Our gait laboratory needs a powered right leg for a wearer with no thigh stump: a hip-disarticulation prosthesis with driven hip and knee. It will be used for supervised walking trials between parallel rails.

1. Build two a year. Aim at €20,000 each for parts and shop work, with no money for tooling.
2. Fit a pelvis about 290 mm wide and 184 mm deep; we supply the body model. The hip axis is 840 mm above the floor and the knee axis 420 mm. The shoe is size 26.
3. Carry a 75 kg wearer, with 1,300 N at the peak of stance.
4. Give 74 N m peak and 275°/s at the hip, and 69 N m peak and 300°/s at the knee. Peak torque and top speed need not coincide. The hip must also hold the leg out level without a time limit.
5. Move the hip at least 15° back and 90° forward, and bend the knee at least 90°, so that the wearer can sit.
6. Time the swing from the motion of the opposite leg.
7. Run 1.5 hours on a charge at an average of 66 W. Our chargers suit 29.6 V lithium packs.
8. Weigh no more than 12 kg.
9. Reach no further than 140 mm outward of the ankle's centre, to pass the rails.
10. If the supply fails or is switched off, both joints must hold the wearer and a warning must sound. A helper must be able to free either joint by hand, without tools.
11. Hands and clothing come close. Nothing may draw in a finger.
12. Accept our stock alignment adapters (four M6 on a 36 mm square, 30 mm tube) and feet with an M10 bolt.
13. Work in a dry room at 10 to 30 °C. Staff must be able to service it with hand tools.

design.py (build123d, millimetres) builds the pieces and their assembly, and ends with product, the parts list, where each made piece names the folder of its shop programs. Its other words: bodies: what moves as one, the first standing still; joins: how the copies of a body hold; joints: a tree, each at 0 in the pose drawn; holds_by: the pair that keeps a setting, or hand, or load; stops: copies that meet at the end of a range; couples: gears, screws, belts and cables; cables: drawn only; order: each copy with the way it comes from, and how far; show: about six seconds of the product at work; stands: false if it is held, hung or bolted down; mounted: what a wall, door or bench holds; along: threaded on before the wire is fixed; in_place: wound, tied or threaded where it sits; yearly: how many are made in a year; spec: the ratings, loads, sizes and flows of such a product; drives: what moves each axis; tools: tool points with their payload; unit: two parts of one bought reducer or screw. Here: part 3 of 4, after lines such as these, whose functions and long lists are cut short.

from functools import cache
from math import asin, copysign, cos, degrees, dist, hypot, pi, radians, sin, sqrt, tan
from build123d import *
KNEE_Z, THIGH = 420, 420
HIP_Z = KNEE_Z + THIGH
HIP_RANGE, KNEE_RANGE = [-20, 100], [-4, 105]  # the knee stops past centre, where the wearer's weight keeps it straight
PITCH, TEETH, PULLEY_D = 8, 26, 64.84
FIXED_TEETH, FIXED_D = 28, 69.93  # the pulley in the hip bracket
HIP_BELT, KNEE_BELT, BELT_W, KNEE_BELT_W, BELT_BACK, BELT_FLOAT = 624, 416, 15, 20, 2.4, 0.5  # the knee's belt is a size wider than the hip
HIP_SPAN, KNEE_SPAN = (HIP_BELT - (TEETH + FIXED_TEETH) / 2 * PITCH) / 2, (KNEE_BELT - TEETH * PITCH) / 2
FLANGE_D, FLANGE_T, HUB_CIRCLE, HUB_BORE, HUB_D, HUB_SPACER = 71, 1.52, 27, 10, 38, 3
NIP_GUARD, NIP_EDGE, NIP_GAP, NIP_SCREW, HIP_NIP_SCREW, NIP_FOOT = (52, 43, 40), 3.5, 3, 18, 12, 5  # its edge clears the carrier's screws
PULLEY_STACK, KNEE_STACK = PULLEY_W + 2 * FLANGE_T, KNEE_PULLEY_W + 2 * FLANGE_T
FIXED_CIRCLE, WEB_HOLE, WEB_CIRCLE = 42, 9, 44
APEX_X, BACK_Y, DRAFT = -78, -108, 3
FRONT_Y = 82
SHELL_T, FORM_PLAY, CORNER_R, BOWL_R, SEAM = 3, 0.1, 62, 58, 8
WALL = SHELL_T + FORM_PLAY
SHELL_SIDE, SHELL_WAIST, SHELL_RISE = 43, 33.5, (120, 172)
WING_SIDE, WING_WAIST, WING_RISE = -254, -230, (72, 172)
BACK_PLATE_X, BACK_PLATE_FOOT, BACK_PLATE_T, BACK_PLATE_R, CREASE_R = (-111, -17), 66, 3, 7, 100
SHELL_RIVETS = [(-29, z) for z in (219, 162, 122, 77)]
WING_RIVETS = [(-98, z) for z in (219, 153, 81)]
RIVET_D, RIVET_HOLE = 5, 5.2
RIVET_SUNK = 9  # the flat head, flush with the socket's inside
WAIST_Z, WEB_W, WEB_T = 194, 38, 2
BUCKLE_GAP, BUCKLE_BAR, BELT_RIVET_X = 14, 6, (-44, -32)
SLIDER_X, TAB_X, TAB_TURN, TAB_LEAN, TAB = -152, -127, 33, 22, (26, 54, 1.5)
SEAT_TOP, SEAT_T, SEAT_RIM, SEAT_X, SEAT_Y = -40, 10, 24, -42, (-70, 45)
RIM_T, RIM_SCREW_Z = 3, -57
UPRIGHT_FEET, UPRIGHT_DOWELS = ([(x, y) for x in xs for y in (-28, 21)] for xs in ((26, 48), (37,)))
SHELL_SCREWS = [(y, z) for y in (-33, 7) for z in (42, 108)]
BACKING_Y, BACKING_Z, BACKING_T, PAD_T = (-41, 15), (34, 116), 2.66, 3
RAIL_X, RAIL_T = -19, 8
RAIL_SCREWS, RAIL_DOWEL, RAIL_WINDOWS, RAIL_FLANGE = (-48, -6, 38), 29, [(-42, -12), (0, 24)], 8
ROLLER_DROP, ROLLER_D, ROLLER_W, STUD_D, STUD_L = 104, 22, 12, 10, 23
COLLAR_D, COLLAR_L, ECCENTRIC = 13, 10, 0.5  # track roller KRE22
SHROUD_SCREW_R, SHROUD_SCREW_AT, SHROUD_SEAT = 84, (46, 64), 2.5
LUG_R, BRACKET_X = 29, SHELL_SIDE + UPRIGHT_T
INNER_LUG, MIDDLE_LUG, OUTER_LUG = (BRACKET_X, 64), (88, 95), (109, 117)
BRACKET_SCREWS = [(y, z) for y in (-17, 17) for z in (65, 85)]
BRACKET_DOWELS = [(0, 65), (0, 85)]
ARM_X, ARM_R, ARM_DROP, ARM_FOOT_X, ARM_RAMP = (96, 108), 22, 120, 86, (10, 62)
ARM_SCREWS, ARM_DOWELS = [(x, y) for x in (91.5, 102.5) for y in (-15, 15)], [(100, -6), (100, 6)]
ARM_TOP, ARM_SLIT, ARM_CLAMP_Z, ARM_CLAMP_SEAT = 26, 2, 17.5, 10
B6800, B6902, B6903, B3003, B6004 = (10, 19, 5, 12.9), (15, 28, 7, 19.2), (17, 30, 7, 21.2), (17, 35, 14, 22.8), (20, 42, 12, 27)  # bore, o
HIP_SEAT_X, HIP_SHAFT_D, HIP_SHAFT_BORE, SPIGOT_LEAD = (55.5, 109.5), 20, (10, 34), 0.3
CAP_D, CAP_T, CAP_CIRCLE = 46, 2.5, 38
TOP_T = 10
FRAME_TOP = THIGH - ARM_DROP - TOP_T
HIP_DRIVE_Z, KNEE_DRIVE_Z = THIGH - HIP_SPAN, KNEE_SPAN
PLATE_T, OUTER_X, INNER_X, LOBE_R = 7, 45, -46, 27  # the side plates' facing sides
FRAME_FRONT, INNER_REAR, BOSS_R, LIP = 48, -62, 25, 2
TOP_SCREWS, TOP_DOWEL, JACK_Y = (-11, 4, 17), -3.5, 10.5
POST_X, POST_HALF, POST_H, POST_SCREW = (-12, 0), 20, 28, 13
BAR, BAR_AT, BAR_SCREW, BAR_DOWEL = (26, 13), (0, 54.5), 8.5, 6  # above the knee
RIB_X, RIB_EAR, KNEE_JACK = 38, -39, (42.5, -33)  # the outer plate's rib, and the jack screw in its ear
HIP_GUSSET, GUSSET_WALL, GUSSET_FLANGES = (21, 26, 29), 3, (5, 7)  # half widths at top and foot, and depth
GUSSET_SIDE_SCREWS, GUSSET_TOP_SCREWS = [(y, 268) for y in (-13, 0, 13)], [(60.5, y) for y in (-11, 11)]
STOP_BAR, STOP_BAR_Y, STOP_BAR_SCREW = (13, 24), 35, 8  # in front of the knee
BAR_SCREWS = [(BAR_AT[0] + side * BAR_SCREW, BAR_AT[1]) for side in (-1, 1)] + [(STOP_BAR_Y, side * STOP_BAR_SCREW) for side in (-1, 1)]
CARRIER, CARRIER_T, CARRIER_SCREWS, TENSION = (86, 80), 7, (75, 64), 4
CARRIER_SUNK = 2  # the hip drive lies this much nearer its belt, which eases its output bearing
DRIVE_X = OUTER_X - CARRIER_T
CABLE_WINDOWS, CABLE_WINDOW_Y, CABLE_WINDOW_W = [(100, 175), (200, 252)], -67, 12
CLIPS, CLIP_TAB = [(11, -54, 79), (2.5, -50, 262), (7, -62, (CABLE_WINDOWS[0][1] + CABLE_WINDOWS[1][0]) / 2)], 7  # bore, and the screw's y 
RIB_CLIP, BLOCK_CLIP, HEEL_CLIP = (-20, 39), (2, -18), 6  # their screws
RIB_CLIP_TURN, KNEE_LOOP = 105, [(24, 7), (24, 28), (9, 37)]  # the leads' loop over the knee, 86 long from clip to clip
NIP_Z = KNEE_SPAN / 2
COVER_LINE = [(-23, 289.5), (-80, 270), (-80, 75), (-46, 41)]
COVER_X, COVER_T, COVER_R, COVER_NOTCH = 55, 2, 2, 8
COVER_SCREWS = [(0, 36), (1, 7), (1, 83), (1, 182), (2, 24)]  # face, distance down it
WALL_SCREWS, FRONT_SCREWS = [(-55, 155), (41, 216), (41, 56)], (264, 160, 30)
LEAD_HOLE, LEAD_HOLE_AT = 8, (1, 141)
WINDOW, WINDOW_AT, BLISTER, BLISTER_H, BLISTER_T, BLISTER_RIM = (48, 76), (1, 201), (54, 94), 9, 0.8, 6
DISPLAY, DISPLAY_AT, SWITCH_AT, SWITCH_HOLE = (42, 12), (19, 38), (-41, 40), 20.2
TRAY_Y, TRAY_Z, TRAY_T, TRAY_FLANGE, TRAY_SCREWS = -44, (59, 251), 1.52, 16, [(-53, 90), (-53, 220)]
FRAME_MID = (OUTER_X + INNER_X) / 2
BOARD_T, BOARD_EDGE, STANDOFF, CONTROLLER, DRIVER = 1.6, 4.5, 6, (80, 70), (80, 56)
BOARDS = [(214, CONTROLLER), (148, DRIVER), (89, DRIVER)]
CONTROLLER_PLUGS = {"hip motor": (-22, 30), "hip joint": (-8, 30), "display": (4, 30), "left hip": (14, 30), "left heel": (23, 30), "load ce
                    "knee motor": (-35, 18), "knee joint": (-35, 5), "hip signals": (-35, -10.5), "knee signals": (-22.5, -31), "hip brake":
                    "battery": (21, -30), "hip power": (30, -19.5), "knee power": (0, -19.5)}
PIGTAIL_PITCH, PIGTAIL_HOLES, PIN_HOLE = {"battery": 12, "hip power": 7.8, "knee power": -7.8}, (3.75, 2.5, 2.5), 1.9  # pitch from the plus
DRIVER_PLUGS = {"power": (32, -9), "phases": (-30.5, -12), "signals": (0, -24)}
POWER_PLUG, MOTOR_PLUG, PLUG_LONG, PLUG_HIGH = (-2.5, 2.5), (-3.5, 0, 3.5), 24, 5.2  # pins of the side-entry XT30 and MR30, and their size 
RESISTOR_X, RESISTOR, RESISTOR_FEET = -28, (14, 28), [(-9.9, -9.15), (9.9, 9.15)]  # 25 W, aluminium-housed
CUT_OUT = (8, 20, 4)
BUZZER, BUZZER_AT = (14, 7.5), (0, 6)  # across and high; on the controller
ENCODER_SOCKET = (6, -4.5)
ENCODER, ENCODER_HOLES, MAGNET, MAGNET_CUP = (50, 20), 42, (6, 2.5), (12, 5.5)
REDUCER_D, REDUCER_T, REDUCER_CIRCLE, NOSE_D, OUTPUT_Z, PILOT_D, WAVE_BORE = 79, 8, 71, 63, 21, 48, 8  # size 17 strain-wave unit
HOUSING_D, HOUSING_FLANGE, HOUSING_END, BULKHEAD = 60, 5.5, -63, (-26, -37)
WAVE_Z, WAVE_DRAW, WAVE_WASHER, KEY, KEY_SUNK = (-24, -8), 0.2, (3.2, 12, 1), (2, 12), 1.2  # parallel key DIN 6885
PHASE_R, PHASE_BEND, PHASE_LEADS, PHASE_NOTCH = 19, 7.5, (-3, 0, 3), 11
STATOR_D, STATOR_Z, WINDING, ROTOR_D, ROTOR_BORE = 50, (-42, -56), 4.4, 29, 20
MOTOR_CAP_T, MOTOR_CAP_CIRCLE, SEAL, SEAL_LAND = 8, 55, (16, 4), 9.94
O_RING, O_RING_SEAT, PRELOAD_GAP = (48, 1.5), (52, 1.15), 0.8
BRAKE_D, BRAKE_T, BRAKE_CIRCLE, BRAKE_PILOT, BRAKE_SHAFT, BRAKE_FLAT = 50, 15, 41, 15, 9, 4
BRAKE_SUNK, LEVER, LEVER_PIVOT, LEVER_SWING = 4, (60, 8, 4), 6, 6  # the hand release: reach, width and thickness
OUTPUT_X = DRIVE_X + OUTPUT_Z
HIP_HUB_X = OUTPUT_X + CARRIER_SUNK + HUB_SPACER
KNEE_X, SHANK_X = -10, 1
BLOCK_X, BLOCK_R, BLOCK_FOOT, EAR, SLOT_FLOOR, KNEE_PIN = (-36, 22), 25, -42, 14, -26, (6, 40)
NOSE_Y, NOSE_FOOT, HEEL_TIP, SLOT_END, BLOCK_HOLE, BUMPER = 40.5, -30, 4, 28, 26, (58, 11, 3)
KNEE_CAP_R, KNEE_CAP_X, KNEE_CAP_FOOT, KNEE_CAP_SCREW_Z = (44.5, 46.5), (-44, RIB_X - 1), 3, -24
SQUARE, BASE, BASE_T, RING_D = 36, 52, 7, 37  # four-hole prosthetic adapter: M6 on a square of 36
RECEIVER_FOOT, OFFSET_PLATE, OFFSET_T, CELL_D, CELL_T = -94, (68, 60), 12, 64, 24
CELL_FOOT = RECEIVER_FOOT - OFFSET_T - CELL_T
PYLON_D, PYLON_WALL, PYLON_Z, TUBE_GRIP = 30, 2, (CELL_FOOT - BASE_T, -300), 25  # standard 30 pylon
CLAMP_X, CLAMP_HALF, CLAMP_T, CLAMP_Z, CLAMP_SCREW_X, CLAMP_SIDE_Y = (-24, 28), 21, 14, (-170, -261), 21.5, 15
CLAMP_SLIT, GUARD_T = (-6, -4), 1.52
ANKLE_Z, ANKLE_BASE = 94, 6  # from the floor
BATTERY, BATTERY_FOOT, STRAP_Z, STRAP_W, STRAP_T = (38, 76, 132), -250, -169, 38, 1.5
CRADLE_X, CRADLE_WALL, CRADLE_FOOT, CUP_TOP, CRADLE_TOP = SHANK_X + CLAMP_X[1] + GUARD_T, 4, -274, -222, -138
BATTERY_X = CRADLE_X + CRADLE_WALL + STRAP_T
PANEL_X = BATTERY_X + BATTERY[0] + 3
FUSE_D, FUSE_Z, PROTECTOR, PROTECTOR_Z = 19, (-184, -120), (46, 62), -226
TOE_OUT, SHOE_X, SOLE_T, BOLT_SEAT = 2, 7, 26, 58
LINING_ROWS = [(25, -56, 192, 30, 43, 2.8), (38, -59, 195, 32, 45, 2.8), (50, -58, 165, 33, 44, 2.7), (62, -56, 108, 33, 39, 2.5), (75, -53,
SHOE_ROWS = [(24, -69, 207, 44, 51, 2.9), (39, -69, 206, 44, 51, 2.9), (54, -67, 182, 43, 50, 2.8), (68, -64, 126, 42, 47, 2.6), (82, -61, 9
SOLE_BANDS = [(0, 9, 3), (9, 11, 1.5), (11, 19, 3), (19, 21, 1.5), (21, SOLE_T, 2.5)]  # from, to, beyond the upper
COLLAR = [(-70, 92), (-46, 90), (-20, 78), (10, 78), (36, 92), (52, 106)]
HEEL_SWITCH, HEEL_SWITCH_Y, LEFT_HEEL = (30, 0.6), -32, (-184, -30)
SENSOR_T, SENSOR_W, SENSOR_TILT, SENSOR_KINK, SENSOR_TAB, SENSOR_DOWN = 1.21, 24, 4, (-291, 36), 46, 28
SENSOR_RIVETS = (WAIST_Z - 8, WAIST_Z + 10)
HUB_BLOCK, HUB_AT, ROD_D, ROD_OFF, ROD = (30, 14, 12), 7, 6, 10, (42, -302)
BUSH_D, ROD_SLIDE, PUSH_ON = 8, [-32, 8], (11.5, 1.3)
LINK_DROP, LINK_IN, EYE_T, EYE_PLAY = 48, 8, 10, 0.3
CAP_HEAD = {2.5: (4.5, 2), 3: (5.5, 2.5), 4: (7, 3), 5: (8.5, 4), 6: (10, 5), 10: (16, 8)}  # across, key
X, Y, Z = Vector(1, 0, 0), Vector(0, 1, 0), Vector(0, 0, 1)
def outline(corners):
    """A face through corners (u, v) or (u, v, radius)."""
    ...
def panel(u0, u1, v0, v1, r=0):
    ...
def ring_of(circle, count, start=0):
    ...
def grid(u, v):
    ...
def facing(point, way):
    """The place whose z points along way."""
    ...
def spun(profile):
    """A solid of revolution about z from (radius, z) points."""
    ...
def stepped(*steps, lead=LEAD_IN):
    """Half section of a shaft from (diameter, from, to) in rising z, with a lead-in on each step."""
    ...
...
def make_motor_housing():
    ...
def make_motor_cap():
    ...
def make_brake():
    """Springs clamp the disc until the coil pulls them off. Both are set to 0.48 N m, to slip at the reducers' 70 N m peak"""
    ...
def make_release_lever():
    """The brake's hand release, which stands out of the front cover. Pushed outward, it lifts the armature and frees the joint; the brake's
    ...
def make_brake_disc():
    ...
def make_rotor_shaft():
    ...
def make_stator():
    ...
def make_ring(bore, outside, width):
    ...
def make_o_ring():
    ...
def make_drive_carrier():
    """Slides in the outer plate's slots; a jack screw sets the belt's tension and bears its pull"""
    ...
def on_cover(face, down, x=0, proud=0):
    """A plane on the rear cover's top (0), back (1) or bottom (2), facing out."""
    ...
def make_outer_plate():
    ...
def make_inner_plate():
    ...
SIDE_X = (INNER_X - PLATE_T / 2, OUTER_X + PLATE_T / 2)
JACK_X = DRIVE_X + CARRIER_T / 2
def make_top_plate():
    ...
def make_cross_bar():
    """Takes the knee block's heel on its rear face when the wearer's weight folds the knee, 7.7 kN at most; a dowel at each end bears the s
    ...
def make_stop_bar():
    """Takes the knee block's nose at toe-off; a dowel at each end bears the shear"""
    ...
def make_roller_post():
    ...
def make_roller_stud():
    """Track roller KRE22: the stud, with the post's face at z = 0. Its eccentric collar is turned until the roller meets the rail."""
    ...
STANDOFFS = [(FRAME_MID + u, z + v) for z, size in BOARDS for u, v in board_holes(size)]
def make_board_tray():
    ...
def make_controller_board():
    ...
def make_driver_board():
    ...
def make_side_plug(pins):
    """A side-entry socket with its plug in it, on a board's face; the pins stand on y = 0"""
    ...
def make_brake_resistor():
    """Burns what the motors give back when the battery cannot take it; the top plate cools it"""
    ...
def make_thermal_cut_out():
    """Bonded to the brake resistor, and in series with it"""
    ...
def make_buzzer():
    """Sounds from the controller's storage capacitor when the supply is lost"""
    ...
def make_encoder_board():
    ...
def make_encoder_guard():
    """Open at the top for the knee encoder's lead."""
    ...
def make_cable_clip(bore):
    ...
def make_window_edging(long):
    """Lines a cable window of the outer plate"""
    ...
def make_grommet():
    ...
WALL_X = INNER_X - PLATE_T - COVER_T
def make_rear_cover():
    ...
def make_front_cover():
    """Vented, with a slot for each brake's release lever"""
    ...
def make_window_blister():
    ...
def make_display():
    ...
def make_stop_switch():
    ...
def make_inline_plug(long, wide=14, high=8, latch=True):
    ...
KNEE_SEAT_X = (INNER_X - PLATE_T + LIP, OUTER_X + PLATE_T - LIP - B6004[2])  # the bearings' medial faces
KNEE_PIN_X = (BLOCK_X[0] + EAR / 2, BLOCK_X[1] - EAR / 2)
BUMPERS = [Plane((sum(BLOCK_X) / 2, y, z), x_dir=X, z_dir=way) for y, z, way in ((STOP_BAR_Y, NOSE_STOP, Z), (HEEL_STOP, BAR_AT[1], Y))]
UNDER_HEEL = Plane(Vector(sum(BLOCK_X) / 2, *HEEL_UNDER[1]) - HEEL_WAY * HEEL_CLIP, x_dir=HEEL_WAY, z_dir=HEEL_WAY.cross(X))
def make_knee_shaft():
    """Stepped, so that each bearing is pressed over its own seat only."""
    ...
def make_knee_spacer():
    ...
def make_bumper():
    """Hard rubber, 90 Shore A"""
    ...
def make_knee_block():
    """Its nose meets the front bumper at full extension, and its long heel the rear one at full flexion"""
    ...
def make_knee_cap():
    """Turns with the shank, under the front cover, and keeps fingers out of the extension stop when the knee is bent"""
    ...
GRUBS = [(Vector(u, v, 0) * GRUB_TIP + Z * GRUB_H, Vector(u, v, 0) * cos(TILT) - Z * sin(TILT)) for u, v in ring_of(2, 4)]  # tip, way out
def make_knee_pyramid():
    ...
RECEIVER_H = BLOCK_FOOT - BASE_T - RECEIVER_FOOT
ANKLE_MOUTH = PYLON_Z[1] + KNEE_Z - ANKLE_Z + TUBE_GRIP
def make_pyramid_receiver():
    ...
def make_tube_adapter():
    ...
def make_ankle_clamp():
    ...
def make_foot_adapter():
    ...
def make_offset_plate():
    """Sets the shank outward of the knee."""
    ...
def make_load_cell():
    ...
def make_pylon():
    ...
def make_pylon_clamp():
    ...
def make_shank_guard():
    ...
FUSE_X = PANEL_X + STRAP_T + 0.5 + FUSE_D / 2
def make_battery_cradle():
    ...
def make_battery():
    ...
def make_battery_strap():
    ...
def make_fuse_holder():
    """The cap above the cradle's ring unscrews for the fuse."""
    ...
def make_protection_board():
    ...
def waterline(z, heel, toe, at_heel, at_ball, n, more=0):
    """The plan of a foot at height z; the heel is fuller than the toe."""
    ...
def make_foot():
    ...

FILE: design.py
def make_shoe_upper():
    with BuildPart() as shoe:
        loft([waterline(*row) for row in SHOE_ROWS])
        loft([waterline(*row) for row in LINING_ROWS], mode=Mode.SUBTRACT)
        with BuildSketch(Plane.YZ):
            with BuildLine():
                Spline(*COLLAR)
                Polyline(COLLAR[-1], (COLLAR[0][0], COLLAR[-1][1]), COLLAR[0])
            make_face()
        extrude(amount=60, both=True, mode=Mode.SUBTRACT)
        split(bisect_by=Plane.XY.offset(SOLE_T), keep=Keep.TOP)
        slab(outline([(-24, 36, 3), (24, 36, 3), (13, 66, 3), (-13, 66, 3)]), Plane.XZ, 62, 70.5)  # heel counter
        slab(panel(-20, 20, 74, 86, 4), Plane.XZ, 57, 63.5)  # heel tab
        for y, z in ((78, 90), (93, 81), (110, 73.5), (128, 67.5)):  # laces
            with Locations(Location((0, y, z - 1), (0, 90, 0))):
                Cylinder(2.5, 34)
    return shoe.part


def make_shoe_sole():
    with BuildPart() as sole:
        for a, b, more in SOLE_BANDS:
            extrude(waterline(a, *SHOE_ROWS[0][1:], more), amount=b - a, dir=Z)
        drill(plain(HEEL_SWITCH[0] + 1, HEEL_SWITCH[1]), -Z, [(0, HEEL_SWITCH_Y, SOLE_T)])
    return sole.part


# ---- Standard parts
def make_screw(kind, m, long):
    """kind: cap ISO 4762, button ISO 7380, sunk ISO 10642 or grub ISO 4026."""
    r, (across, key) = m / 2, CAP_HEAD.get(m, (13, 6))
    tip = [(0, -long), (0.38 * m, -long), (r, -long + 0.12 * m)]
    head, top = {"cap": ([(r, 0), (across / 2, 0), (across / 2, 0.9 * m), (0.45 * across, m)], m),
                 "button": ([(r, 0), (0.95 * m, 0), (0.95 * m, 0.08 * m), (0.86 * m, 0.22 * m), (0.42 * m, 0.55 * m)], 0.55 * m),
                 "sunk": ([(r, -0.62 * m), (1.12 * m, 0)], 0), "grub": ([(r, 0)], 0)}[kind]
    with BuildPart() as screw:
        add(spun([*tip, *head, (0, top)]))
        slab(outline(ring_of({"cap": key, "grub": r}.get(kind, 0.63 * m) / cos(pi / 6), 6)), Plane.XY, top - 0.45 * m, top, Mode.SUBTRACT)
    return screw.part


def make_nut(m, flats, thick):
    with BuildPart() as nut:
        slab(outline(ring_of(flats / cos(pi / 6), 6)), Plane.XY, 0, thick)
        drill(plain(m, thick), Z, [(0, 0, 0)])
    return nut.part


def make_round(*steps, lead=0.2):
    """Dowels, magnets and film switches."""
    with BuildPart() as piece:
        add(spun(stepped(*steps, lead=lead)))
    return piece.part


def make_spring_pin(d, long):
    """Coiled, ISO 8748: it closes from 0.3 oversize, and takes up what the holes in hub and shaft differ. Drawn as a tube"""
    with BuildPart() as pin:
        add(spun(stepped((d + 0.02, 0, long))))
        drill(plain(0.5 * d, long), Z, [(0, 0, 0)])
    return pin.part


def make_rivet(grip):
    """Countersunk inside the socket, and set to a round head outside."""
    head = [(0.875 * RIVET_D * cos(radians(a)), 0.6 * RIVET_D * sin(radians(a))) for a in (0, 25, 50, 75)] + [(0, 0.6 * RIVET_D)]
    with BuildPart() as rivet:
        add(spun([(0, -grip), (RIVET_SUNK / 2, -grip), (RIVET_D / 2, (RIVET_SUNK - RIVET_D) / 2 - grip), (RIVET_D / 2, 0), *head]))
    return rivet.part


def make_clinch_nut():
    with BuildPart() as nut:
        add(spun([(1.5, -0.9), (2.1, -0.9), (2.1, 0), (3.15, 0), (3.15, 1.5), (1.5, 1.5)]))
    return nut.part


def make_bearing(size):
    bore, outside, width, inner = size
    rings = []
    for far, gap in ((bore / 2, 0), (outside / 2, 0.03)):
        r, a, b = inner / 2 + gap, 0.4 * width - gap, 0.6 * width + gap
        with BuildPart() as ring:
            add(spun([(far, 0), (r, 0), (r, a), (r + 0.6, a), (r + 0.6, b), (r, b), (r, width), (far, width)]))
        rings.append(ring.part)
    return rings


# ---- Places
def axial(x, z, y=0):
    """The place whose z points outward along a joint's axis."""
    return Location(Plane((x, y, z), x_dir=Y, z_dir=X))


def row(way, points, base=Location()):
    """Places for screws that are driven along way."""
    return [base * facing(p, -way) for p in points]


def circle_of(base, way, circle, count, start, z):
    return row(way, [(u, v, z) for u, v in ring_of(circle, count, start)], base)


HIP, KNEE = Pos(0, 0, HIP_Z), Pos(0, 0, KNEE_Z)
SHANK, TOP = Pos(SHANK_X, 0, KNEE_Z), Pos(0, 0, KNEE_Z + FRAME_TOP)
FOOT = Pos(SHOE_X, 0, 0) * Rot(0, 0, -TOE_OUT)
DRIVE_Z = (KNEE_Z + HIP_DRIVE_Z, KNEE_Z + KNEE_DRIVE_Z)
DRIVES = [axial(DRIVE_X + CARRIER_SUNK, DRIVE_Z[0]), axial(DRIVE_X, DRIVE_Z[1])]
HUBS = [axial(HIP_HUB_X, DRIVE_Z[0]), axial(OUTPUT_X, DRIVE_Z[1]), axial(OUTPUT_X, KNEE_Z)]
STACKS, BELT_X = (PULLEY_STACK, KNEE_STACK, KNEE_STACK), OUTPUT_X + FLANGE_T + BELT_FLOAT
ROLLER = axial(POST_X[0], HIP_Z - ROLLER_DROP, ECCENTRIC)
SHAFT_ENDS = [axial(HIP_SEAT_X[0] - 0.5, HIP_Z), axial(KNEE_SEAT_X[0], KNEE_Z)]
HIP_BUMPERS = [HIP * Rot(angle, 0, 0) * Location(Plane((RAIL_X, face, 0.5 - ROLLER_DROP), x_dir=X, z_dir=way)) for angle, face, way in zip(HIP_RANGE, BUMPER_FACES, (-Y, Y))]
NIP_AT = axial(OUTER_X + PLATE_T, KNEE_Z + NIP_Z)
PLATE_CLIPS = [axial(OUTER_X + PLATE_T, KNEE_Z + z, y) for bore, y, z in CLIPS]
CLIP_AT = [*PLATE_CLIPS[:2], axial(BRACKET_X, HIP_Z + SEAT_CLIP[1], SEAT_CLIP[0]), KNEE * Location(UNDER_HEEL),
           axial(BLOCK_X[1], KNEE_Z + BLOCK_CLIP[1], BLOCK_CLIP[0]) * Rot(0, 0, 180), axial(RIB_X, KNEE_Z + RIB_CLIP[1], RIB_CLIP[0]) * Rot(0, 0, RIB_CLIP_TURN) * Rot(180, 0, 0), PLATE_CLIPS[2]]
HARNESS_CLIPS, LEAD_CLIPS, LOOP_CLIPS = [CLIP_AT[0], *CLIP_AT[4:6]], CLIP_AT[1:4], CLIP_AT[6:]
BOARD_AT = [Location(Plane((FRAME_MID, TRAY_Y - STANDOFF, KNEE_Z + z), x_dir=X, z_dir=-Y)) for z, size in BOARDS]
ENCODERS = [place * Rot(0, 0, 90) * Pos(0, 0, -BOARD_T) for place in (*(d * Pos(0, 0, BRAKE_FACE) for d in DRIVES), axial(BRACKET_X, HIP_Z) * Rot(0, 0, 180), axial(INNER_X - PLATE_T, KNEE_Z))]
SIDE_PLUGS = {name: [place * Pos(*DRIVER_PLUGS[name], BOARD_T) for place in BOARD_AT[1:]] for name in ("power", "phases")}
GUARD = Location(Plane((INNER_X - PLATE_T, 0, KNEE_Z), x_dir=Z, z_dir=-X))
POT = HIP * Location(SENSOR)
ROD_AT = POT * Pos(-ROD_OFF, 0, HUB_AT + HUB_BLOCK[2] / 2)
CLIP_ON_ROD = ROD_AT * Pos(0, ROD[1] - LINK_DROP, LINK_IN + EYE_T / 2)
KNEE_DOME = Pos(KNEE_X, 0, KNEE_Z + BLOCK_FOOT - BASE_T) * Rot(180, 0, 0)
ANKLE_DOME = Pos(SHANK_X, 0, ANKLE_Z)
TUBE_ADAPTER = SHANK * Pos(0, 0, CELL_FOOT) * Rot(0, 180, 0)
CORNER = Vector(SHELL_WAIST - CORNER_R, back_y(SHELL_WAIST - CORNER_R) - BACK_PLATE_T + CORNER_R, WAIST_Z + WEB_W / 2 + TAB[1] / 2 - 16)
TABS = [Location(on_back(TAB_X, CORNER.Z, BACK_PLATE_T - TAB[2])),
        Pos(CORNER) * Rot(0, 0, TAB_TURN) * Location(Plane.XZ.offset(CORNER_R - TAB[2] - 1.3)) * Pos(-8, 0) * Rot(0, 0, TAB_LEAN)]
SENSOR_RISE = (Vector(SENSOR_LINE[2][0], 0, SENSOR_LINE[2][1]) - Vector(SENSOR_KINK[0], 0, SENSOR_KINK[1])).normalized()
CUT_OUT_AT = TOP * Pos(RESISTOR_X, 0, -RESISTOR[0])
PLUGS = [HIP * Location(on_back(-98, 100, BACK_PLATE_T + 3)) * Rot(0, 0, 60), Location(Plane.XZ.offset(112)) * Pos(-114, 884) * Rot(0, 0, -12),  # these two hang on their leads
         HIP * Location(Plane(Vector(SENSOR_KINK[0], 0, SENSOR_KINK[1]) + SENSOR_RISE * 36, x_dir=-Y, z_dir=SENSOR_RISE.cross(Y))) * Pos(0, 0, SENSOR_T),
         KNEE * Location(Plane((42, -BATTERY[1] / 2 - 2.4, -233), x_dir=X, z_dir=-Y)) * Rot(0, 0, -65)]
BATTERY_PLUG = KNEE * Location(Plane((66, -BATTERY[1] / 2 - STRAP_T, -146), x_dir=X, z_dir=-Y))

if __name__ == "__main__":
    screw = cache(make_screw)
    b6800, b6902, b6903, b3003, b6004 = map(make_bearing, (B6800, B6902, B6903, B3003, B6004))
    rotor_bearings = [d * Pos(0, 0, z) for d in DRIVES for z in (FRONT_BEARING, REAR_BEARING)]
    dowel, magnet, plug = make_round((4, 0, 12), lead=0.4), make_round((MAGNET[0], 0, MAGNET[1])), make_inline_plug(36, latch=False)
    heel_switch, rivet = make_round((HEEL_SWITCH[0], 0, HEEL_SWITCH[1]), lead=0.1), cache(make_rivet)
    once, push_on, long_dowel = cache(lambda make: make()), make_ring(ROD_D - 0.04, *PUSH_ON), make_round((5, 0, 16), lead=0.4)
    assembly = Compound(children=[
        HIP * make_socket_shell(),  # Socket shell-1
        HIP * make_socket_wing(),  # Socket wing-1
        HIP * make_socket_filler(),  # Socket filler-1
        HIP * make_back_plate(),  # Back plate-1
        *[HIP * Location(on_back(*p, BACK_PLATE_T)) * rivet(WALL + BACK_PLATE_T) for p in SHELL_RIVETS + WING_RIVETS],  # Plate rivet
        HIP * make_waist_belt(),  # Waist belt-1

        *[HIP * Location(on_front(x, WAIST_Z, WEB_T)) * rivet(WALL + WEB_T) for x in BELT_RIVET_X],  # Belt rivet
        *[HIP * place * once(make_strap_tab) for place in TABS],  # Strap tab
        HIP * Location(on_back(SLIDER_X, WAIST_Z, BACK_PLATE_T)) * make_belt_slider(),  # Belt slider-1
        HIP * Location(Plane((APEX_X, front_y(APEX_X + BUCKLE_GAP) + WEB_T, WAIST_Z), x_dir=-X, z_dir=Y)) * make_belt_buckle(),  # Belt buckle-1
        HIP * Location(FLOOR) * Pos(27, (BACK_Y + FRONT_Y) / 2, WALL) * make_seat_pad(),  # Seat pad-1
        HIP * make_backing_plate(),  # Backing plate-1
        axial(SHELL_SIDE - WALL - BACKING_T - PAD_T, HIP_Z) * make_side_pad(),  # Side pad-1
        HIP * make_seat_plate(),  # Seat plate-1
        HIP * make_stance_rail(),  # Stance rail-1
        *[p * screw("cap", 4, 12) for p in row(-Z, [(RAIL_X, y, SEAT_TOP - 4.5) for y in RAIL_SCREWS], HIP)],  # Rail screw
        HIP * facing((RAIL_X, SEAT_Y[0], RIM_SCREW_Z), -Y) * screw("button", 4, 10),  # Rim screw-1
        HIP * Pos(RAIL_X, RAIL_DOWEL, SEAT_TOP - SEAT_T - 6) * dowel,  # Rail dowel-1
        *[place * once(make_hip_bumper) for place in HIP_BUMPERS],  # Hip bumper
        HIP * make_medial_shroud(),  # Medial shroud-1
        HIP * make_lateral_shroud(),  # Lateral shroud-1
        *[p * screw("button", 3, 6) for way in (X, -X) for p in row(way, [(RAIL_X - way.X * (RAIL_T / 2 + SHROUD_SEAT), y, z) for y, z in SHROUD_SCREWS], HIP)],  # Shroud screw
        HIP * make_upright(),  # Upright-1
        *[HIP * Pos(x, y, SEAT_TOP - 7) * dowel for x, y in UPRIGHT_DOWELS],  # Upright dowel
        *[p * screw("cap", 5, 20) for p in row(Z, [(x, y, SEAT_TOP - SEAT_T) for x, y in UPRIGHT_FEET], HIP)],  # Upright screw
        *[p * screw("sunk", 4, 14) for p in row(X, [(SHELL_SIDE - WALL - BACKING_T, y, z) for y, z in SHELL_SCREWS], HIP)],  # Shell screw
        *[p * screw("sunk", 4, 16) for p in row(-Z, SEAT_HEADS, HIP)],  # Seat screw
        HIP * make_sensor_bracket(),  # Sensor bracket-1
        *[HIP * facing((WING_WAIST - WEB_T - SENSOR_T, 0, z), -X) * rivet(WALL + WEB_T + SENSOR_T) for z in SENSOR_RIVETS],  # Sensor rivet
        POT * make_potentiometer(),  # Potentiometer-1
        POT * make_potentiometer_shaft(),  # Potentiometer shaft-1
        POT * make_nut(10, 16, 5),  # Potentiometer nut-1
        POT * Pos(0, 0, HUB_AT) * make_sensor_hub(),  # Sensor hub-1
        ROD_AT * facing((ROD_OFF + 8.5, 0, 0), X) * screw("grub", 3, 6),  # Hub set screw-1
        ROD_AT * facing((0, -HUB_BLOCK[1] / 2, 0), Y) * make_ring(ROD_D + 0.06, BUSH_D + 0.04, HUB_BLOCK[1]),  # Rod bush-1
        ROD_AT * facing((0, ROD[1], 0), Y) * make_sensor_rod(),  # Sensor rod-1
        ROD_AT * Pos(0, ROD[1], 0) * make_sensor_link(),  # Sensor link-1
        CLIP_ON_ROD * make_knee_clip(),  # Knee clip-1
        *[ROD_AT * facing((0, side * HUB_BLOCK[1] / 2 - travel, 0), Y * side) * push_on for side, travel in zip((1, -1), ROD_SLIDE)],  # Push-on washer
        CLIP_ON_ROD * facing((0, 0, -EYE_T - EYE_PLAY), -Z) * push_on,  # Push-on washer
        *[place * plug for place in PLUGS[::2]],  # Plug
        PLUGS[1] * make_inline_plug(36, 10, latch=False),  # Heel plug-1
        PLUGS[3] * make_inline_plug(36, 12, 9),  # Charge plug-1
        BATTERY_PLUG * make_inline_plug(46, 18, 10),  # Battery plug-1
        HIP * make_hip_bracket(),  # Hip bracket-1
        *[axial(BRACKET_X - 8, HIP_Z + z, y) * long_dowel for y, z in BRACKET_DOWELS],  # Bracket dowel
        *[p * screw("cap", 6, 20) for p in row(-X, [(INNER_LUG[1], y, z) for y, z in BRACKET_SCREWS], HIP)],  # Bracket screw
        axial(INNER_LUG[1], HIP_Z) * make_hip_pulley(),  # Hip pulley-1
        *[p * screw("cap", 5, 16) for p in circle_of(axial(BRACKET_X, HIP_Z), Z, FIXED_CIRCLE, 6, 0, 5.5)],  # Hip pulley screw
        axial(HIP_SEAT_X[0], HIP_Z) * b6902[0],  # Medial hip bearing inner-1
        axial(HIP_SEAT_X[0], HIP_Z) * b6902[1],  # Medial hip bearing outer-1
        axial(HIP_SEAT_X[1], HIP_Z) * b6903[0],  # Lateral hip bearing inner-1
        axial(HIP_SEAT_X[1], HIP_Z) * b6903[1],  # Lateral hip bearing outer-1
        axial(0, HIP_Z) * make_hip_shaft(),  # Hip shaft-1
        facing((sum(ARM_X) / 2, -ARM_R + 2, HIP_Z), Y) * make_spring_pin(5, 40),  # Hip pin-1
        axial(OUTER_LUG[1], HIP_Z) * make_hip_cap(),  # Hip cap-1
        *[p * screw("button", 3, 8) for p in circle_of(axial(OUTER_LUG[1], HIP_Z), -Z, CAP_CIRCLE, 3, 90, CAP_T)],  # Hip cap screw
        HIP * make_hip_arm(),  # Hip arm-1
        HIP * facing((sum(ARM_X) / 2, ARM_CLAMP_SEAT - ARM_R, ARM_CLAMP_Z), -Y) * screw("cap", 5, 30),  # Arm clamp screw-1
        *[TOP * Pos(x, y, TOP_T - 6) * dowel for x, y in ARM_DOWELS],  # Arm dowel
        *[p * screw("cap", 5, 14) for p in row(Z, [(x, y, 5.5) for x, y in ARM_SCREWS], TOP)],  # Arm screw
        TOP * make_top_plate(),  # Top plate-1
        *[TOP * Pos(x, TOP_DOWEL, -6) * dowel for x in SIDE_X],  # Frame dowel
        *[p * screw("cap", 4, 14) for p in row(-Z, [(x, y, TOP_T - 4.5) for x in SIDE_X for y in TOP_SCREWS], TOP)],  # Top screw
        KNEE * make_hip_gusset(),  # Hip gusset-1
        *[p * screw("cap", 5, 12) for p in row(-Z, [(x, y, TOP_T - 5.5) for x, y in GUSSET_TOP_SCREWS], TOP)],  # Gusset screw
        *[p * screw("cap", 5, 12) for p in row(-X, [(OUTER_X + PLATE_T + GUSSET_FLANGES[0], y, z) for y, z in GUSSET_SIDE_SCREWS], KNEE)],  # Gusset screw
        TOP * Pos(0, 0, TOP_T) * make_roller_post(),  # Roller post-1
        *[p * screw("cap", 5, 14) for p in row(Z, [(sum(POST_X) / 2, side * POST_SCREW, 5.5) for side in (-1, 1)], TOP)],  # Post screw
        ROLLER * make_roller_stud(),  # Roller stud-1
        ROLLER * Pos(0, 0, -ROLLER_W - 1) * make_ring(14.06, ROLLER_D, ROLLER_W),  # Roller-1
        ROLLER * Pos(0, 0, POST_X[1] - POST_X[0]) * make_ring(10.5, 20, 2),  # Roller washer-1
        ROLLER * Pos(0, 0, POST_X[1] - POST_X[0] + 2) * make_nut(STUD_D, 16, 5),  # Roller nut-1
        KNEE * make_outer_plate(),  # Outer plate-1
        KNEE * make_inner_plate(),  # Inner plate-1
        KNEE * Pos(0, *BAR_AT) * make_cross_bar(),  # Cross bar-1
        KNEE * Pos(0, STOP_BAR_Y, 0) * make_stop_bar(),  # Stop bar-1
        *[KNEE * facing((x + way.X * 10, STOP_BAR_Y, 0), -way) * long_dowel for x, way in ((INNER_X, X), (OUTER_X, -X))],  # Bar dowel
        *[KNEE * facing((x + way.X * 10, *BAR_AT), -way) * make_round((BAR_DOWEL, 0, 16), lead=0.6) for x, way in ((INNER_X, X), (RIB_X, -X))],  # Cross bar dowel
        *[p * screw("sunk", 4, 25) for p in row(-X, [(OUTER_X + PLATE_T, y, z) for y, z in BAR_SCREWS[:2]], KNEE)],  # Long bar screw
        *[p * screw("sunk", 4, 16) for p in row(-X, [(OUTER_X + PLATE_T, y, z) for y, z in BAR_SCREWS[2:]], KNEE) + row(X, [(INNER_X - PLATE_T, y, z) for y, z in BAR_SCREWS], KNEE)],  # Bar screw
        *[KNEE * Location(place) * once(make_bumper) for place in BUMPERS],  # Bumper
        *[d * once(make_motor_housing) for d in DRIVES],  # Motor housing
        *[d * Pos(0, 0, BULKHEAD[0] - SEAL[1]) * make_ring(SEAL_LAND - 0.08, *SEAL) for d in DRIVES],  # Shaft seal
        *[d * Pos(0, 0, -REDUCER_T - O_RING_SEAT[1] / 2) * once(make_o_ring) for d in DRIVES],  # Reducer O-ring
        *[d * once(make_stator) for d in DRIVES],  # Stator
        *[d * Pos(0, 0, STATOR_Z[1] - 1) * make_ring(ROTOR_BORE, ROTOR_D, STATOR_Z[0] - STATOR_Z[1] + 2) for d in DRIVES],  # Rotor
        *[d * once(make_rotor_shaft) for d in DRIVES],  # Rotor shaft
        *[place * b6800[0] for place in rotor_bearings],  # Rotor bearing inner
        *[place * b6800[1] for place in rotor_bearings],  # Rotor bearing outer
        *[d * Pos(0, 0, REAR_BEARING - PRELOAD_GAP) * make_ring(15.2, 18.8, PRELOAD_GAP) for d in DRIVES],  # Preload washer
        *[d * once(make_motor_cap) for d in DRIVES],  # Motor cap
        *[p * screw("cap", 2.5, 12) for d in DRIVES for p in circle_of(d, Z, MOTOR_CAP_CIRCLE, 4, 45, CAP_FACE)],  # Motor cap screw
        *[d * once(make_brake) for d in DRIVES],  # Brake
        *[d * once(make_brake_disc) for d in DRIVES],  # Brake disc
        *[d * once(make_release_lever) for d in DRIVES],  # Release lever
        *[p * screw("cap", 2.5, 16) for d in DRIVES for p in circle_of(d, Z, BRAKE_CIRCLE, 3, 0, BRAKE_FACE + BRAKE_SUNK)],  # Brake screw
        *[d * once(make_reducer_case) for d in DRIVES],  # Reducer case
        *[d * once(make_flexspline) for d in DRIVES],  # Flexspline
        *[d * once(make_wave_generator) for d in DRIVES],  # Wave generator
        *[d * once(make_wave_key) for d in DRIVES],  # Wave key
        *[d * Pos(0, 0, WAVE_Z[1]) * make_ring(*WAVE_WASHER) for d in DRIVES],  # Wave end washer
        *[d * Pos(0, 0, WAVE_Z[1] + WAVE_WASHER[2]) * screw("cap", 3, 8) for d in DRIVES],  # Wave end screw
        *[d * once(make_drive_carrier) for d in DRIVES],  # Drive carrier
        *[p * screw("cap", 4, 20) for d in DRIVES for p in circle_of(d, Z, REDUCER_CIRCLE, 8, 22.5, -REDUCER_T - HOUSING_FLANGE)],  # Reducer screw
        *[p * screw("button", 5, 14) for z in DRIVE_Z for p in row(-Z, [(u, v, 0) for u, v in grid(*CARRIER_SCREWS)], axial(OUTER_X + PLATE_T, z))],  # Carrier screw
        facing((JACK_X, JACK_Y, DRIVE_Z[0] + CARRIER[1] / 2 + 40), Z) * screw("grub", 5, 40),  # Hip jack screw-1
        facing((*KNEE_JACK, DRIVE_Z[1] - CARRIER[1] / 2 - 25), -Z) * screw("grub", 4, 25),  # Knee jack screw-1
        *[place * magnet for place in (*(d * Pos(0, 0, ROTOR_END) for d in DRIVES), *SHAFT_ENDS)],  # Magnet
        *[place * once(make_magnet_cup) for place in SHAFT_ENDS],  # Magnet cup
        *[place * once(make_encoder_board) for place in ENCODERS],  # Encoder board
        *[p * screw("cap", 2.5, 6) for place in ENCODERS[:3] for p in circle_of(place, Z, ENCODER_HOLES, 2, 0, 0)],  # Encoder screw
        GUARD * make_encoder_guard(),  # Encoder guard-1
        *[p * screw("cap", 2.5, 10) for p in circle_of(GUARD, -Z, ENCODER_HOLES, 2, 0, 6)],  # Encoder guard screw
        axial(HIP_HUB_X - HUB_SPACER, DRIVE_Z[0]) * make_pulley_spacer(),  # Pulley spacer-1
        HUBS[0] * Pos(0, 0, FLANGE_T) * make_belt_pulley(),  # Belt pulley-1
        *[hub * Pos(0, 0, FLANGE_T) * once(make_knee_pulley) for hub in HUBS[1:]],  # Knee pulley
        *[hub * Pos(0, 0, z) * once(make_pulley_flange) for hub, stack in zip(HUBS, STACKS) for z in (0, stack - FLANGE_T)],  # Pulley flange
        HUBS[0] * make_long_pulley_pin(),  # Long pulley pin-1
        *[hub * once(make_pulley_pin) for hub in HUBS[1:]],  # Pulley pin
        *[p * screw("cap", 5, 30) for hub, stack in zip(HUBS, STACKS) for p in circle_of(hub, -Z, HUB_CIRCLE, 6, 0, stack)],  # Pulley screw
        axial(HIP_BELT_X, DRIVE_Z[0]) * make_belt(HIP_SPAN, FIXED_D, BELT_W),  # Hip belt-1
        axial(BELT_X, KNEE_Z) * make_belt(KNEE_SPAN, PULLEY_D, KNEE_BELT_W),  # Knee belt-1
        NIP_AT * make_nip_guard(),  # Nip guard-1
        *[p * screw("cap", 4, 12) for p in circle_of(NIP_AT, -Z, 2 * NIP_SCREW, 2, 0, NIP_FOOT)],  # Nip guard screw
        HIP * make_hip_nip_guard(),  # Hip nip guard-1
        *[p * screw("cap", 4, 12) for p in row(-Z, [(x, y, TOP_T + NIP_FOOT) for x, y in HIP_NIP_SCREWS], TOP)],  # Nip guard screw
        *[place * make_cable_clip(CLIPS[0][0]) for place in HARNESS_CLIPS],  # Harness clip
        *[place * make_cable_clip(CLIPS[1][0]) for place in LEAD_CLIPS],  # Lead clip
        *[place * make_cable_clip(CLIPS[2][0]) for place in LOOP_CLIPS],  # Loop clip
        *[place * Pos(0, 0, 2) * screw("button", 3, 8) for place in CLIP_AT],  # Clip screw
        axial(OUTER_X, KNEE_Z + sum(CABLE_WINDOWS[0]) / 2, CABLE_WINDOW_Y) * make_window_edging(CABLE_WINDOWS[0][1] - CABLE_WINDOWS[0][0]),  # Lower edging-1
        axial(OUTER_X, KNEE_Z + sum(CABLE_WINDOWS[1]) / 2, CABLE_WINDOW_Y) * make_window_edging(CABLE_WINDOWS[1][1] - CABLE_WINDOWS[1][0]),  # Upper edging-1
        KNEE * make_board_tray(),  # Board tray-1
        *[KNEE * facing((x, TRAY_Y, z), -Y) * make_ring(3, 4.2, STANDOFF) for x, z in STANDOFFS],  # Standoff
        *[KNEE * facing((x + way.X * TRAY_T, y, z), way) * once(make_clinch_nut) for x, way in ((OUTER_X, -X), (INNER_X, X)) for y, z in TRAY_SCREWS],  # Clinch nut
        *[p * screw("sunk", 3, 10) for x, way in ((OUTER_X + PLATE_T, -X), (INNER_X - PLATE_T, X)) for p in row(way, [(x, y, z) for y, z in TRAY_SCREWS], KNEE)],  # Tray screw
        BOARD_AT[0] * make_controller_board(),  # Controller board-1
        BOARD_AT[0] * Pos(*BUZZER_AT, BOARD_T) * make_buzzer(),  # Buzzer-1
        *[place * once(make_driver_board) for place in BOARD_AT[1:]],  # Driver board
        *[place * make_side_plug(POWER_PLUG) for place in SIDE_PLUGS["power"]],  # Power plug
        *[place * make_side_plug(MOTOR_PLUG) for place in SIDE_PLUGS["phases"]],  # Motor plug
        TOP * Pos(RESISTOR_X, 0, 0) * make_brake_resistor(),  # Brake resistor-1
        *[p * screw("cap", 3, 8) for p in row(Z, [(RESISTOR_X + u, v, -2.5) for u, v in RESISTOR_FEET], TOP)],  # Resistor screw
        CUT_OUT_AT * make_thermal_cut_out(),  # Thermal cut-out-1
        *[p * screw("button", 3, 6) for p in row(Y, [(x, TRAY_Y - STANDOFF - BOARD_T, z) for x, z in STANDOFFS], KNEE)],  # Board screw
        KNEE * make_rear_cover(),  # Rear cover-1
        KNEE * facing((LEAD_HOLE_AT[0], COVER_LINE[1][0], LEAD_HOLE_AT[1]), -Y) * make_grommet(),  # Grommet-1
        KNEE * Location(Plane((WINDOW_AT[0], COVER_LINE[1][0], WINDOW_AT[1]), x_dir=X, z_dir=-Y)) * make_window_blister(),  # Window blister-1
        KNEE * Location(on_cover(0, DISPLAY_AT[1], DISPLAY_AT[0], -COVER_T)) * make_display(),  # Display-1
        KNEE * Location(on_cover(0, SWITCH_AT[1], SWITCH_AT[0])) * make_stop_switch(),  # Stop switch-1
        *[KNEE * Location(on_cover(face, down, SIDE_X[1])) * screw("button", 3, 8) for face, down in COVER_SCREWS],  # Cover screw
        *[p * screw("button", 3, 8) for p in row(X, [(WALL_X, y, z) for y, z in WALL_SCREWS], KNEE)],  # Cover screw
        KNEE * make_front_cover(),  # Front cover-1
        *[p * screw("button", 3, 8) for p in row(-Y, [(x, FRAME_FRONT + COVER_T, z) for x in SIDE_X for z in FRONT_SCREWS], KNEE)],  # Cover screw
        axial(KNEE_SEAT_X[0], KNEE_Z) * b3003[0],  # Medial knee bearing inner-1
        axial(KNEE_SEAT_X[0], KNEE_Z) * b3003[1],  # Medial knee bearing outer-1
        axial(KNEE_SEAT_X[1], KNEE_Z) * b6004[0],  # Lateral knee bearing inner-1
        axial(KNEE_SEAT_X[1], KNEE_Z) * b6004[1],  # Lateral knee bearing outer-1
        axial(0, KNEE_Z) * make_knee_shaft(),  # Knee shaft-1
        axial(BLOCK_X[1], KNEE_Z) * make_knee_spacer(),  # Knee spacer-1
        KNEE * make_knee_block(),  # Knee block-1
        *[facing((x, -KNEE_PIN[1] / 2, KNEE_Z), Y) * make_spring_pin(*KNEE_PIN) for x in KNEE_PIN_X],  # Knee pin
        KNEE * make_knee_cap(),  # Knee cap-1
        *[p * screw("button", 3, 8) for p in row(-Y, [(x, NOSE_Y + KNEE_CAP_FOOT, KNEE_CAP_SCREW_Z) for x in KNEE_PIN_X], KNEE)],  # Knee cap screw
        KNEE_DOME * make_knee_pyramid(),  # Knee pyramid-1
        *[p * screw("sunk", 6, 16) for p in row(-Z, [(u, v, 0) for u, v in grid(SQUARE, SQUARE)], KNEE_DOME)],  # Adapter screw
        KNEE_DOME * make_pyramid_receiver(),  # Pyramid receiver-1
        *[p * screw("sunk", 6, 16) for p in row(Z, [(u, v, RECEIVER_H - BASE_T) for u, v in grid(SQUARE, SQUARE)], KNEE_DOME)],  # Adapter screw
        *[dome * facing(tip + out * 12, out) * screw("grub", 8, 12) for dome in (KNEE_DOME, ANKLE_DOME) for tip, out in GRUBS],  # Pyramid set screw
        KNEE * Pos(0, 0, RECEIVER_FOOT) * make_offset_plate(),  # Offset plate-1
        *[p * screw("sunk", 6, 20) for p in row(-Z, [(u, v, RECEIVER_FOOT) for u, v in grid(SQUARE, SQUARE)], SHANK)],  # Load cell screw
        SHANK * Pos(0, 0, CELL_FOOT) * make_load_cell(),  # Load cell-1
        TUBE_ADAPTER * make_tube_adapter(),  # Tube adapter-1
        *[p * screw("sunk", 6, 16) for p in row(-Z, [(u, v, BASE_T) for u, v in grid(SQUARE, SQUARE)], TUBE_ADAPTER)],  # Adapter screw
        SHANK * Pos(0, 0, PYLON_Z[1]) * make_pylon(),  # Pylon-1
        ANKLE_DOME * make_ankle_clamp(),  # Ankle clamp-1
        *[place * facing((8, 22, mouth - 7), X) * screw("cap", 5, 16) for place, mouth in ((TUBE_ADAPTER, BASE_T + TUBE_GRIP), (ANKLE_DOME, ANKLE_MOUTH))],  # Tube clamp screw
        *[SHANK * Pos(0, 0, z) * once(make_pylon_clamp) for z in CLAMP_Z],  # Pylon clamp
        *[p * screw("cap", 4, 25) for p in row(Y, [(CLAMP_SCREW_X, -CLAMP_HALF, z) for z in CLAMP_Z], SHANK)],  # Pylon clamp screw
        SHANK * make_shank_guard(),  # Shank guard-1
        *[p * screw("button", 4, 8) for p in row(X, [(CLAMP_X[0] - GUARD_T, CLAMP_SIDE_Y, z) for z in CLAMP_Z], SHANK)],  # Guard screw
        KNEE * make_battery_cradle(),  # Battery cradle-1
        *[p * screw("sunk", 4, 12) for p in row(-X, [(CRADLE_X + CRADLE_WALL, CLAMP_SIDE_Y, z) for z in CLAMP_Z], KNEE)],  # Cradle screw
        KNEE * Pos(BATTERY_X, 0, BATTERY_FOOT) * make_battery(),  # Battery-1
        KNEE * Pos(0, 0, STRAP_Z) * make_battery_strap(),  # Battery strap-1
        KNEE * Pos(FUSE_X, 0, 0) * make_fuse_holder(),  # Fuse holder-1
        axial(PANEL_X, KNEE_Z + PROTECTOR_Z) * make_protection_board(),  # Protection board-1
        ANKLE_DOME * make_foot_adapter(),  # Foot adapter-1
        FOOT * make_foot(),  # Foot-1
        facing((SHANK_X, 0, BOLT_SEAT), -Z) * screw("cap", 10, 40),  # Foot bolt-1
        FOOT * make_shoe_sole(),  # Shoe sole-1
        FOOT * make_shoe_upper(),  # Shoe upper-1
        *[place * heel_switch for place in (FOOT * Pos(0, HEEL_SWITCH_Y, SOLE_T - HEEL_SWITCH[1]), Pos(*LEFT_HEEL, 0))],  # Heel switch
    ])

# ---- Product
def copies(name, first, last=None):
    return [f"{name}-{k}" for k in range(first, (last or first) + 1)]


def one(*names, k=1):
    return [f"{name}-{k}" for name in names]


def put(names, way=None, travel=30):
    names = names if isinstance(names, list) else [names if names[0] == "@" or names[-1].isdigit() else f"{names}-1"]
    return {"put": names, **({"from": [round(v, 4) for v in way], "travel": travel} if way is not None else {})}


def group(name, *steps):
    return {"group": name, "steps": list(steps)}


def bearing(name, k=1):
    return one(f"{name} inner", f"{name} outer", k=k)


def made(material, finish, *names, **more):
    return {name: {"folder": name.lower().replace(" ", "_"), "material": material, "finish": finish, **more} for name in names}


def bought(what, *names, **more):
    return {name: {"bought": what, **more} for name in names}


def four(z, way, depth):
    return [female(6, (u, v, z), way, depth) for u, v in grid(SQUARE, SQUARE)]


def drive_steps(k):
    return [group(f"rotor {k}", put(f"Rotor shaft-{k}"), put(f"Rotor-{k}", -X, 50), put(bearing("Rotor bearing", 2 * k - 1), X, 40), put(bearing("Rotor bearing", 2 * k), -X), put(f"Magnet-{k}", -X), put(f"Wave key-{k}", Y, 10)),
            group(f"motor cap {k}", put(f"Motor cap-{k}"), put(f"Preload washer-{k}", X)),
            group(f"drive {k}", put(f"Motor housing-{k}"), put(f"Stator-{k}", -X, 40), put(f"@rotor {k}", -X, 70), put(f"Shaft seal-{k}", X, 40),
                  put(f"@motor cap {k}", -X), put(copies("Motor cap screw", 4 * k - 3, 4 * k), -X), put(one("Brake", "Brake disc", "Release lever", k=k), -X), put(copies("Brake screw", 3 * k - 2, 3 * k), -X),
                  put(f"Encoder board-{k}", -X), put(copies("Encoder screw", 2 * k - 1, 2 * k), -X),
                  put(f"Wave generator-{k}", X), put(f"Wave end washer-{k}", X), put(f"Wave end screw-{k}", X), put(f"Reducer O-ring-{k}", X), put(one("Reducer case", "Flexspline", k=k), X, 40),
                  put(f"Drive carrier-{k}", X), put(copies("Reducer screw", 8 * k - 7, 8 * k), -X, 90))]


PULLEYS, PULLEY_PINS = ["Belt pulley-1", *copies("Knee pulley", 1, 2)], ["Long pulley pin-1", *copies("Pulley pin", 1, 2)]


def pulley_steps(k):
    return group(f"pulley {k}", put(PULLEYS[k - 1]), put(f"Pulley flange-{2 * k}", X), put(PULLEY_PINS[k - 1], X, 40))


def cable(d, colour, *runs):
    """runs: (body, point, point, ...). The cable passes each point in the direction from the one before to the one after, or along it where the point is an axis."""
    points = [(body, p, p.position if isinstance(p, Axis) else Vector(*p)) for body, *run in runs for p in run]
    near, way = [points[0], *points, points[-1]], []
    for a, (body, p, at), c in zip(near, points, near[2:]):
        along = (c[2] - a[2]).normalized()
        along = p.direction * copysign(1, p.direction.dot(along)) if isinstance(p, Axis) else along
        way.append([body, [round(v, 1) for v in at], [round(v, 3) for v in along]])
    return {"d": d, "finish": f"{colour} rubber", "through": way}


def lead(place, point, way):
    return Axis(point, way).located(place)


def plugged(k, along):
    """On the axis of an in-line plug."""
    return lead(PLUGS[k - 1], (0, along, 4), Y)


def clipped(k, u=0, v=0, along=0):
    """Through a clip, off the middle of its loop by u and v."""
    bore = next(clip[0] for clip, places in zip(CLIPS, (HARNESS_CLIPS, LEAD_CLIPS, LOOP_CLIPS)) if CLIP_AT[k - 1] in places)
    return lead(CLIP_AT[k - 1], (u - bore / 2 - CLIP_TAB, along, v + bore / 2 + 1), Y)


def control(name, u=0, high=7.3):
    """The top of a mated plug on the controller."""
    return lead(BOARD_AT[0] * Pos(*CONTROLLER_PLUGS[name]), (u, 0, BOARD_T + high), Z)


def pigtail(name, pole):
    """A lead that is soldered through the controller."""
    return control(name, -pole * PIGTAIL_PITCH[name] / 2, 0)


def signals(k):
    return lead(BOARD_AT[k] * Pos(*DRIVER_PLUGS["signals"]), (0, 0, BOARD_T + 7.3), Z)


def side_pin(name, k, u):
    return lead(SIDE_PLUGS[name][k - 1], (u, PLUG_LONG, PLUG_HIGH / 2), Y)


def phase(k, n):
    """In through the motor cap's notch, and round one bend to the winding's end."""
    end, v = STATOR_Z[1] - WINDING, PHASE_LEADS[n]
    return [lead(DRIVES[k - 1], (-HOUSING_D / 2, v, end - PHASE_BEND), X),
            *(lead(DRIVES[k - 1], (PHASE_BEND * (sin(a) - 1) - PHASE_R, v, end - PHASE_BEND * cos(a)), (cos(a), 0, sin(a))) for a in (0, pi / 4, pi / 2))]


def coil(k):
    return lead(DRIVES[k - 1], (-BRAKE_D / 2, 0, CAP_FACE - BRAKE_T / 2), X)


def encoder(k):
    return lead(ENCODERS[k - 1], (ENCODER_SOCKET[0] + 5, ENCODER_SOCKET[1], -1.5), X)


def on_battery(u, v):
    return lead(KNEE * Pos(BATTERY_X, 0, BATTERY_FOOT), (u, v, BATTERY[2]), Z)


def on_fuse(end):
    return lead(KNEE, (FUSE_X, 0, FUSE_Z[end]), Z)


def on_protector(y, side):
    """A pad at the upper or the lower edge of the protection board."""
    return lead(KNEE, (PANEL_X + 5.5, y, PROTECTOR_Z + side * (PROTECTOR[1] / 2 - 2)), Z)


def battery_pin(side, pole):
    return lead(BATTERY_PLUG, (4 * pole, 23 * side, 5), Y)


def on_resistor(side):
    return lead(TOP, (RESISTOR_X, side * (RESISTOR[1] / 2 + 7), -RESISTOR[0] / 2), Z)


def on_cut_out(side):
    return lead(CUT_OUT_AT, (2 * side, -CUT_OUT[1] / 2, -CUT_OUT[2] / 2), Y)


def over_knee(u, v, x):
    """A lead's way over the knee, beside the block and clear of its stops: up through the clip on the block, in a loop in front of the spacer and over it, and back through the clip on the outer plate's rib. In flexion the loop closes onto the spacer."""
    loop = [(x, y, KNEE_Z + z) for y, z in KNEE_LOOP]
    return [clipped(5, u, v, 4.5), clipped(5, u, v, -4.5), loop[0]], [*loop[1:], clipped(6, -u, -v, 4.5), clipped(6, -u, -v, -4.5)]


def hip_loop_end(v):
    """The leads from the socket hang in a loop that is held only here, high on the thigh, and pays out as the hip bends."""
    return clipped(7, 0, v, -4.5), clipped(7, 0, v, 4.5)


def grommet(v, y):
    return lead(KNEE, (LEAD_HOLE_AT[0], COVER_LINE[1][0] + y, LEAD_HOLE_AT[1] + v), Y)


ALLOY, ALUMINIUM, SHEET, STEEL = "aluminium 7075-T6", "aluminium 6061-T6", "aluminium 5052-H32", "alloy steel 42CrMo4"
BRONZED, SILVER, WHITE, BLACK = "#7c7258 anodised aluminium", "aluminium", "#eceee8 plastic", "#1c1c1c plastic"
RED, GREY, CREAM = "#c8281e", "#8a8e92", "#e4e2d0"
MOTOR = "frameless brushless motor 50 x 23, 30 V 200 W, 0.053 N m/A, 8.5 A rated, 19 A peak"
REDUCER = "strain wave reducer unit, size 17, 100:1, 31 N m rated, 70 N m peak, with crossed-roller output bearing"
BRAKE = "spring-applied brake 50 x 15 with hand release, adjustable to 0.7 N m and set to 0.48, 24 V 5 W"
DOUBLE_ROW = "double-row angular-contact ball bearing 3003-2RS, 17 x 35 x 14, 6 kN static"
POTENTIOMETER, TRACK_ROLLER = "rotary potentiometer 5 kOhm, 22 mm, bush M10x0.75", "stud-type track roller KRE22 with eccentric collar, sealed"
SHOE = "laced sports shoe, right, size 26"
GRUB_THREADS = [female(8, tip + out * 5, out, 7) for tip, out in GRUBS]
clamp_thread = lambda mouth: female(5, (-1, 22, mouth - 7), -X, 7)
grub_steps = lambda dome, first: [put(f"Pyramid set screw-{first + k}", (dome * Pos(out)).position - dome.position, 20) for k, (tip, out) in enumerate(GRUBS)]
SWITCH, SCREEN = (KNEE * Location(on_cover(0, down, x)) for x, down in (SWITCH_AT, DISPLAY_AT))
out_of = lambda plane: plane.z_dir
RED_KNEE, BLACK_KNEE, CELL_KNEE, HEEL_KNEE = over_knee(0, -2.3, 27.7), over_knee(0, 2.3, 32.3), over_knee(3.4, 2.5, 36.5), over_knee(-3.2, -3.5, 24)

product = {
    "name": "Powered hip-disarticulation leg",
    "yearly": 2,
    "pieces": {
        **made("PETG", "#ccd4e4 plastic", "Socket shell"), **made("PETG", "clear", "Socket wing", "Window blister"), **made("PA12", "#c9b98a plastic", "Socket filler"),
        **made("PP", "#dcdcd4 plastic", "Back plate"), **made("fabric", "#d8c820 fabric", "Waist belt"), **made("fabric", "#bdb4a6 fabric", "Strap tab"), **made("foam", "#9a929e foam", "Seat pad", "Side pad"),
        **made("rubber NBR", "black rubber", "Bumper", "Hip bumper"), **made("stainless spring steel 301", "stainless steel", "Sensor bracket"),
        **made(ALUMINIUM, SILVER, "Seat plate", "Upright", "Cross bar", "Stop bar", "Hip gusset", "Drive carrier", "Offset plate", "Pylon clamp", "Knee spacer", "Pulley spacer", "Knee clip", "Magnet cup", "Inner plate", "Outer plate"), **made(ALUMINIUM, "#4c4e4a anodised aluminium", "Knee block"),
        **made(ALLOY, BRONZED, "Hip bracket", "Hip arm", "Top plate", "Roller post", "Hip cap"), **made(ALLOY, "#5c6466 anodised aluminium", "Hip pulley", "Belt pulley", "Knee pulley"),
        **made(ALUMINIUM, "#1c1c1c anodised aluminium", "Motor housing", "Motor cap", "Sensor rod", "Sensor hub"), **made(ALLOY, "#1c1c1c anodised aluminium", "Pulley flange", "Pylon"),
        **made(SHEET, SILVER, "Board tray", "Backing plate"), **made(SHEET, "#d4d6cc paint", "Shank guard"),
        **made("wear steel 450 HB", "blackened steel", "Stance rail"), **made(STEEL, "blackened steel", "Hip shaft", "Knee shaft"), **made("stainless steel 303", "stainless steel", "Rotor shaft", "Pulley pin", "Long pulley pin"),
        **made("ABS", WHITE, "Rear cover", "Front cover"), **made("PA12", BLACK, "Battery cradle", "Encoder guard", "Nip guard", "Hip nip guard", "Knee cap", "Medial shroud", "Lateral shroud", "Sensor link"),
        **made("FR4", "green plastic", "Controller board", "Driver board", "Encoder board"),
        **bought(MOTOR, "Stator", finish="copper", material="steel", grams=105), **bought(MOTOR, "Rotor", finish="steel", material="steel", grams=30),
        **bought(BRAKE, "Brake", finish="blackened steel", material="steel", grams=125, threads=[female(2.5, (0, side * ENCODER_HOLES / 2, BRAKE_FACE), Z, 6) for side in (-1, 1)]),
        **bought(BRAKE, "Brake disc", finish="steel", material="steel", grams=10), **bought(BRAKE, "Release lever", finish=f"{RED} paint", material="steel", grams=13),
        **bought(REDUCER, "Reducer case", finish="steel", material="steel", grams=260),
        **bought(REDUCER, "Flexspline", finish="steel", material="steel", grams=145, threads=[female(5, (u, v, OUTPUT_Z), -Z, 10) for u, v in ring_of(HUB_CIRCLE, 6)]),
        **bought(REDUCER, "Wave generator", finish="steel", material="steel", grams=55),
        **bought("parallel key DIN 6885 A 2 x 2 x 12", "Wave key", finish="steel", material="steel", grams=0.4), **bought("large washer 3.2 x 12 x 1", "Wave end washer", finish="steel", material="steel", grams=0.8),
        **bought("radial shaft seal 10 x 16 x 4", "Shaft seal", finish="black rubber", material="rubber NBR", grams=1), **bought("ORING 48x1.5", "Reducer O-ring"),
        **bought("bearing preload wave washer 15.2 x 18.8, free height 1.5, 100 N at 0.8", "Preload washer", finish="steel", material="spring steel", grams=0.2, flexible=True),
        **bought("nylon P-clip 11", "Harness clip", finish=BLACK, material="PA6", grams=1), **bought("nylon P-clip 2.5", "Lead clip", finish=BLACK, material="PA6", grams=0.5),
        **bought("nylon P-clip 7", "Loop clip", finish=BLACK, material="PA6", grams=0.7),
        **bought("rubber edging for 7 plate, cut to length", "Lower edging", "Upper edging", finish="black rubber", material="rubber EPDM", grams=2),
        **bought("grommet 5 for a hole of 8", "Grommet", finish="#eceee8 rubber", material="rubber EPDM", grams=0.3),
        **bought(f"toothed belt HTD {HIP_BELT}-8M-{BELT_W}, polyurethane with carbon cord, 2500 N", "Hip belt", finish="black rubber", material="TPU", grams=45),
        **bought(f"toothed belt HTD {KNEE_BELT}-8M-{KNEE_BELT_W}, polyurethane with carbon cord, 3300 N", "Knee belt", finish="black rubber", material="TPU", grams=40),
        **bought(TRACK_ROLLER, "Roller", finish="steel", material="steel", grams=20),
        **bought(TRACK_ROLLER, "Roller stud", finish="steel", material="steel", grams=30, threads=[{**female(10, (0, 0, 11), Z, 12, 1), "male": True}]),
        **bought(POTENTIOMETER, "Potentiometer", finish=BLACK, material="PBT", grams=14, threads=[{**female(10, (0, 0, -1), Z, 7, 0.75), "male": True}]),
        **bought(POTENTIOMETER, "Potentiometer shaft", finish="steel", material="stainless steel", grams=6),
        **bought("lithium-polymer battery pack 8S, 29.6 V 4 Ah, 20 C, hard case, with balance lead and thermistor", "Battery", finish="#c9a660 plastic", material="ABS", grams=620),
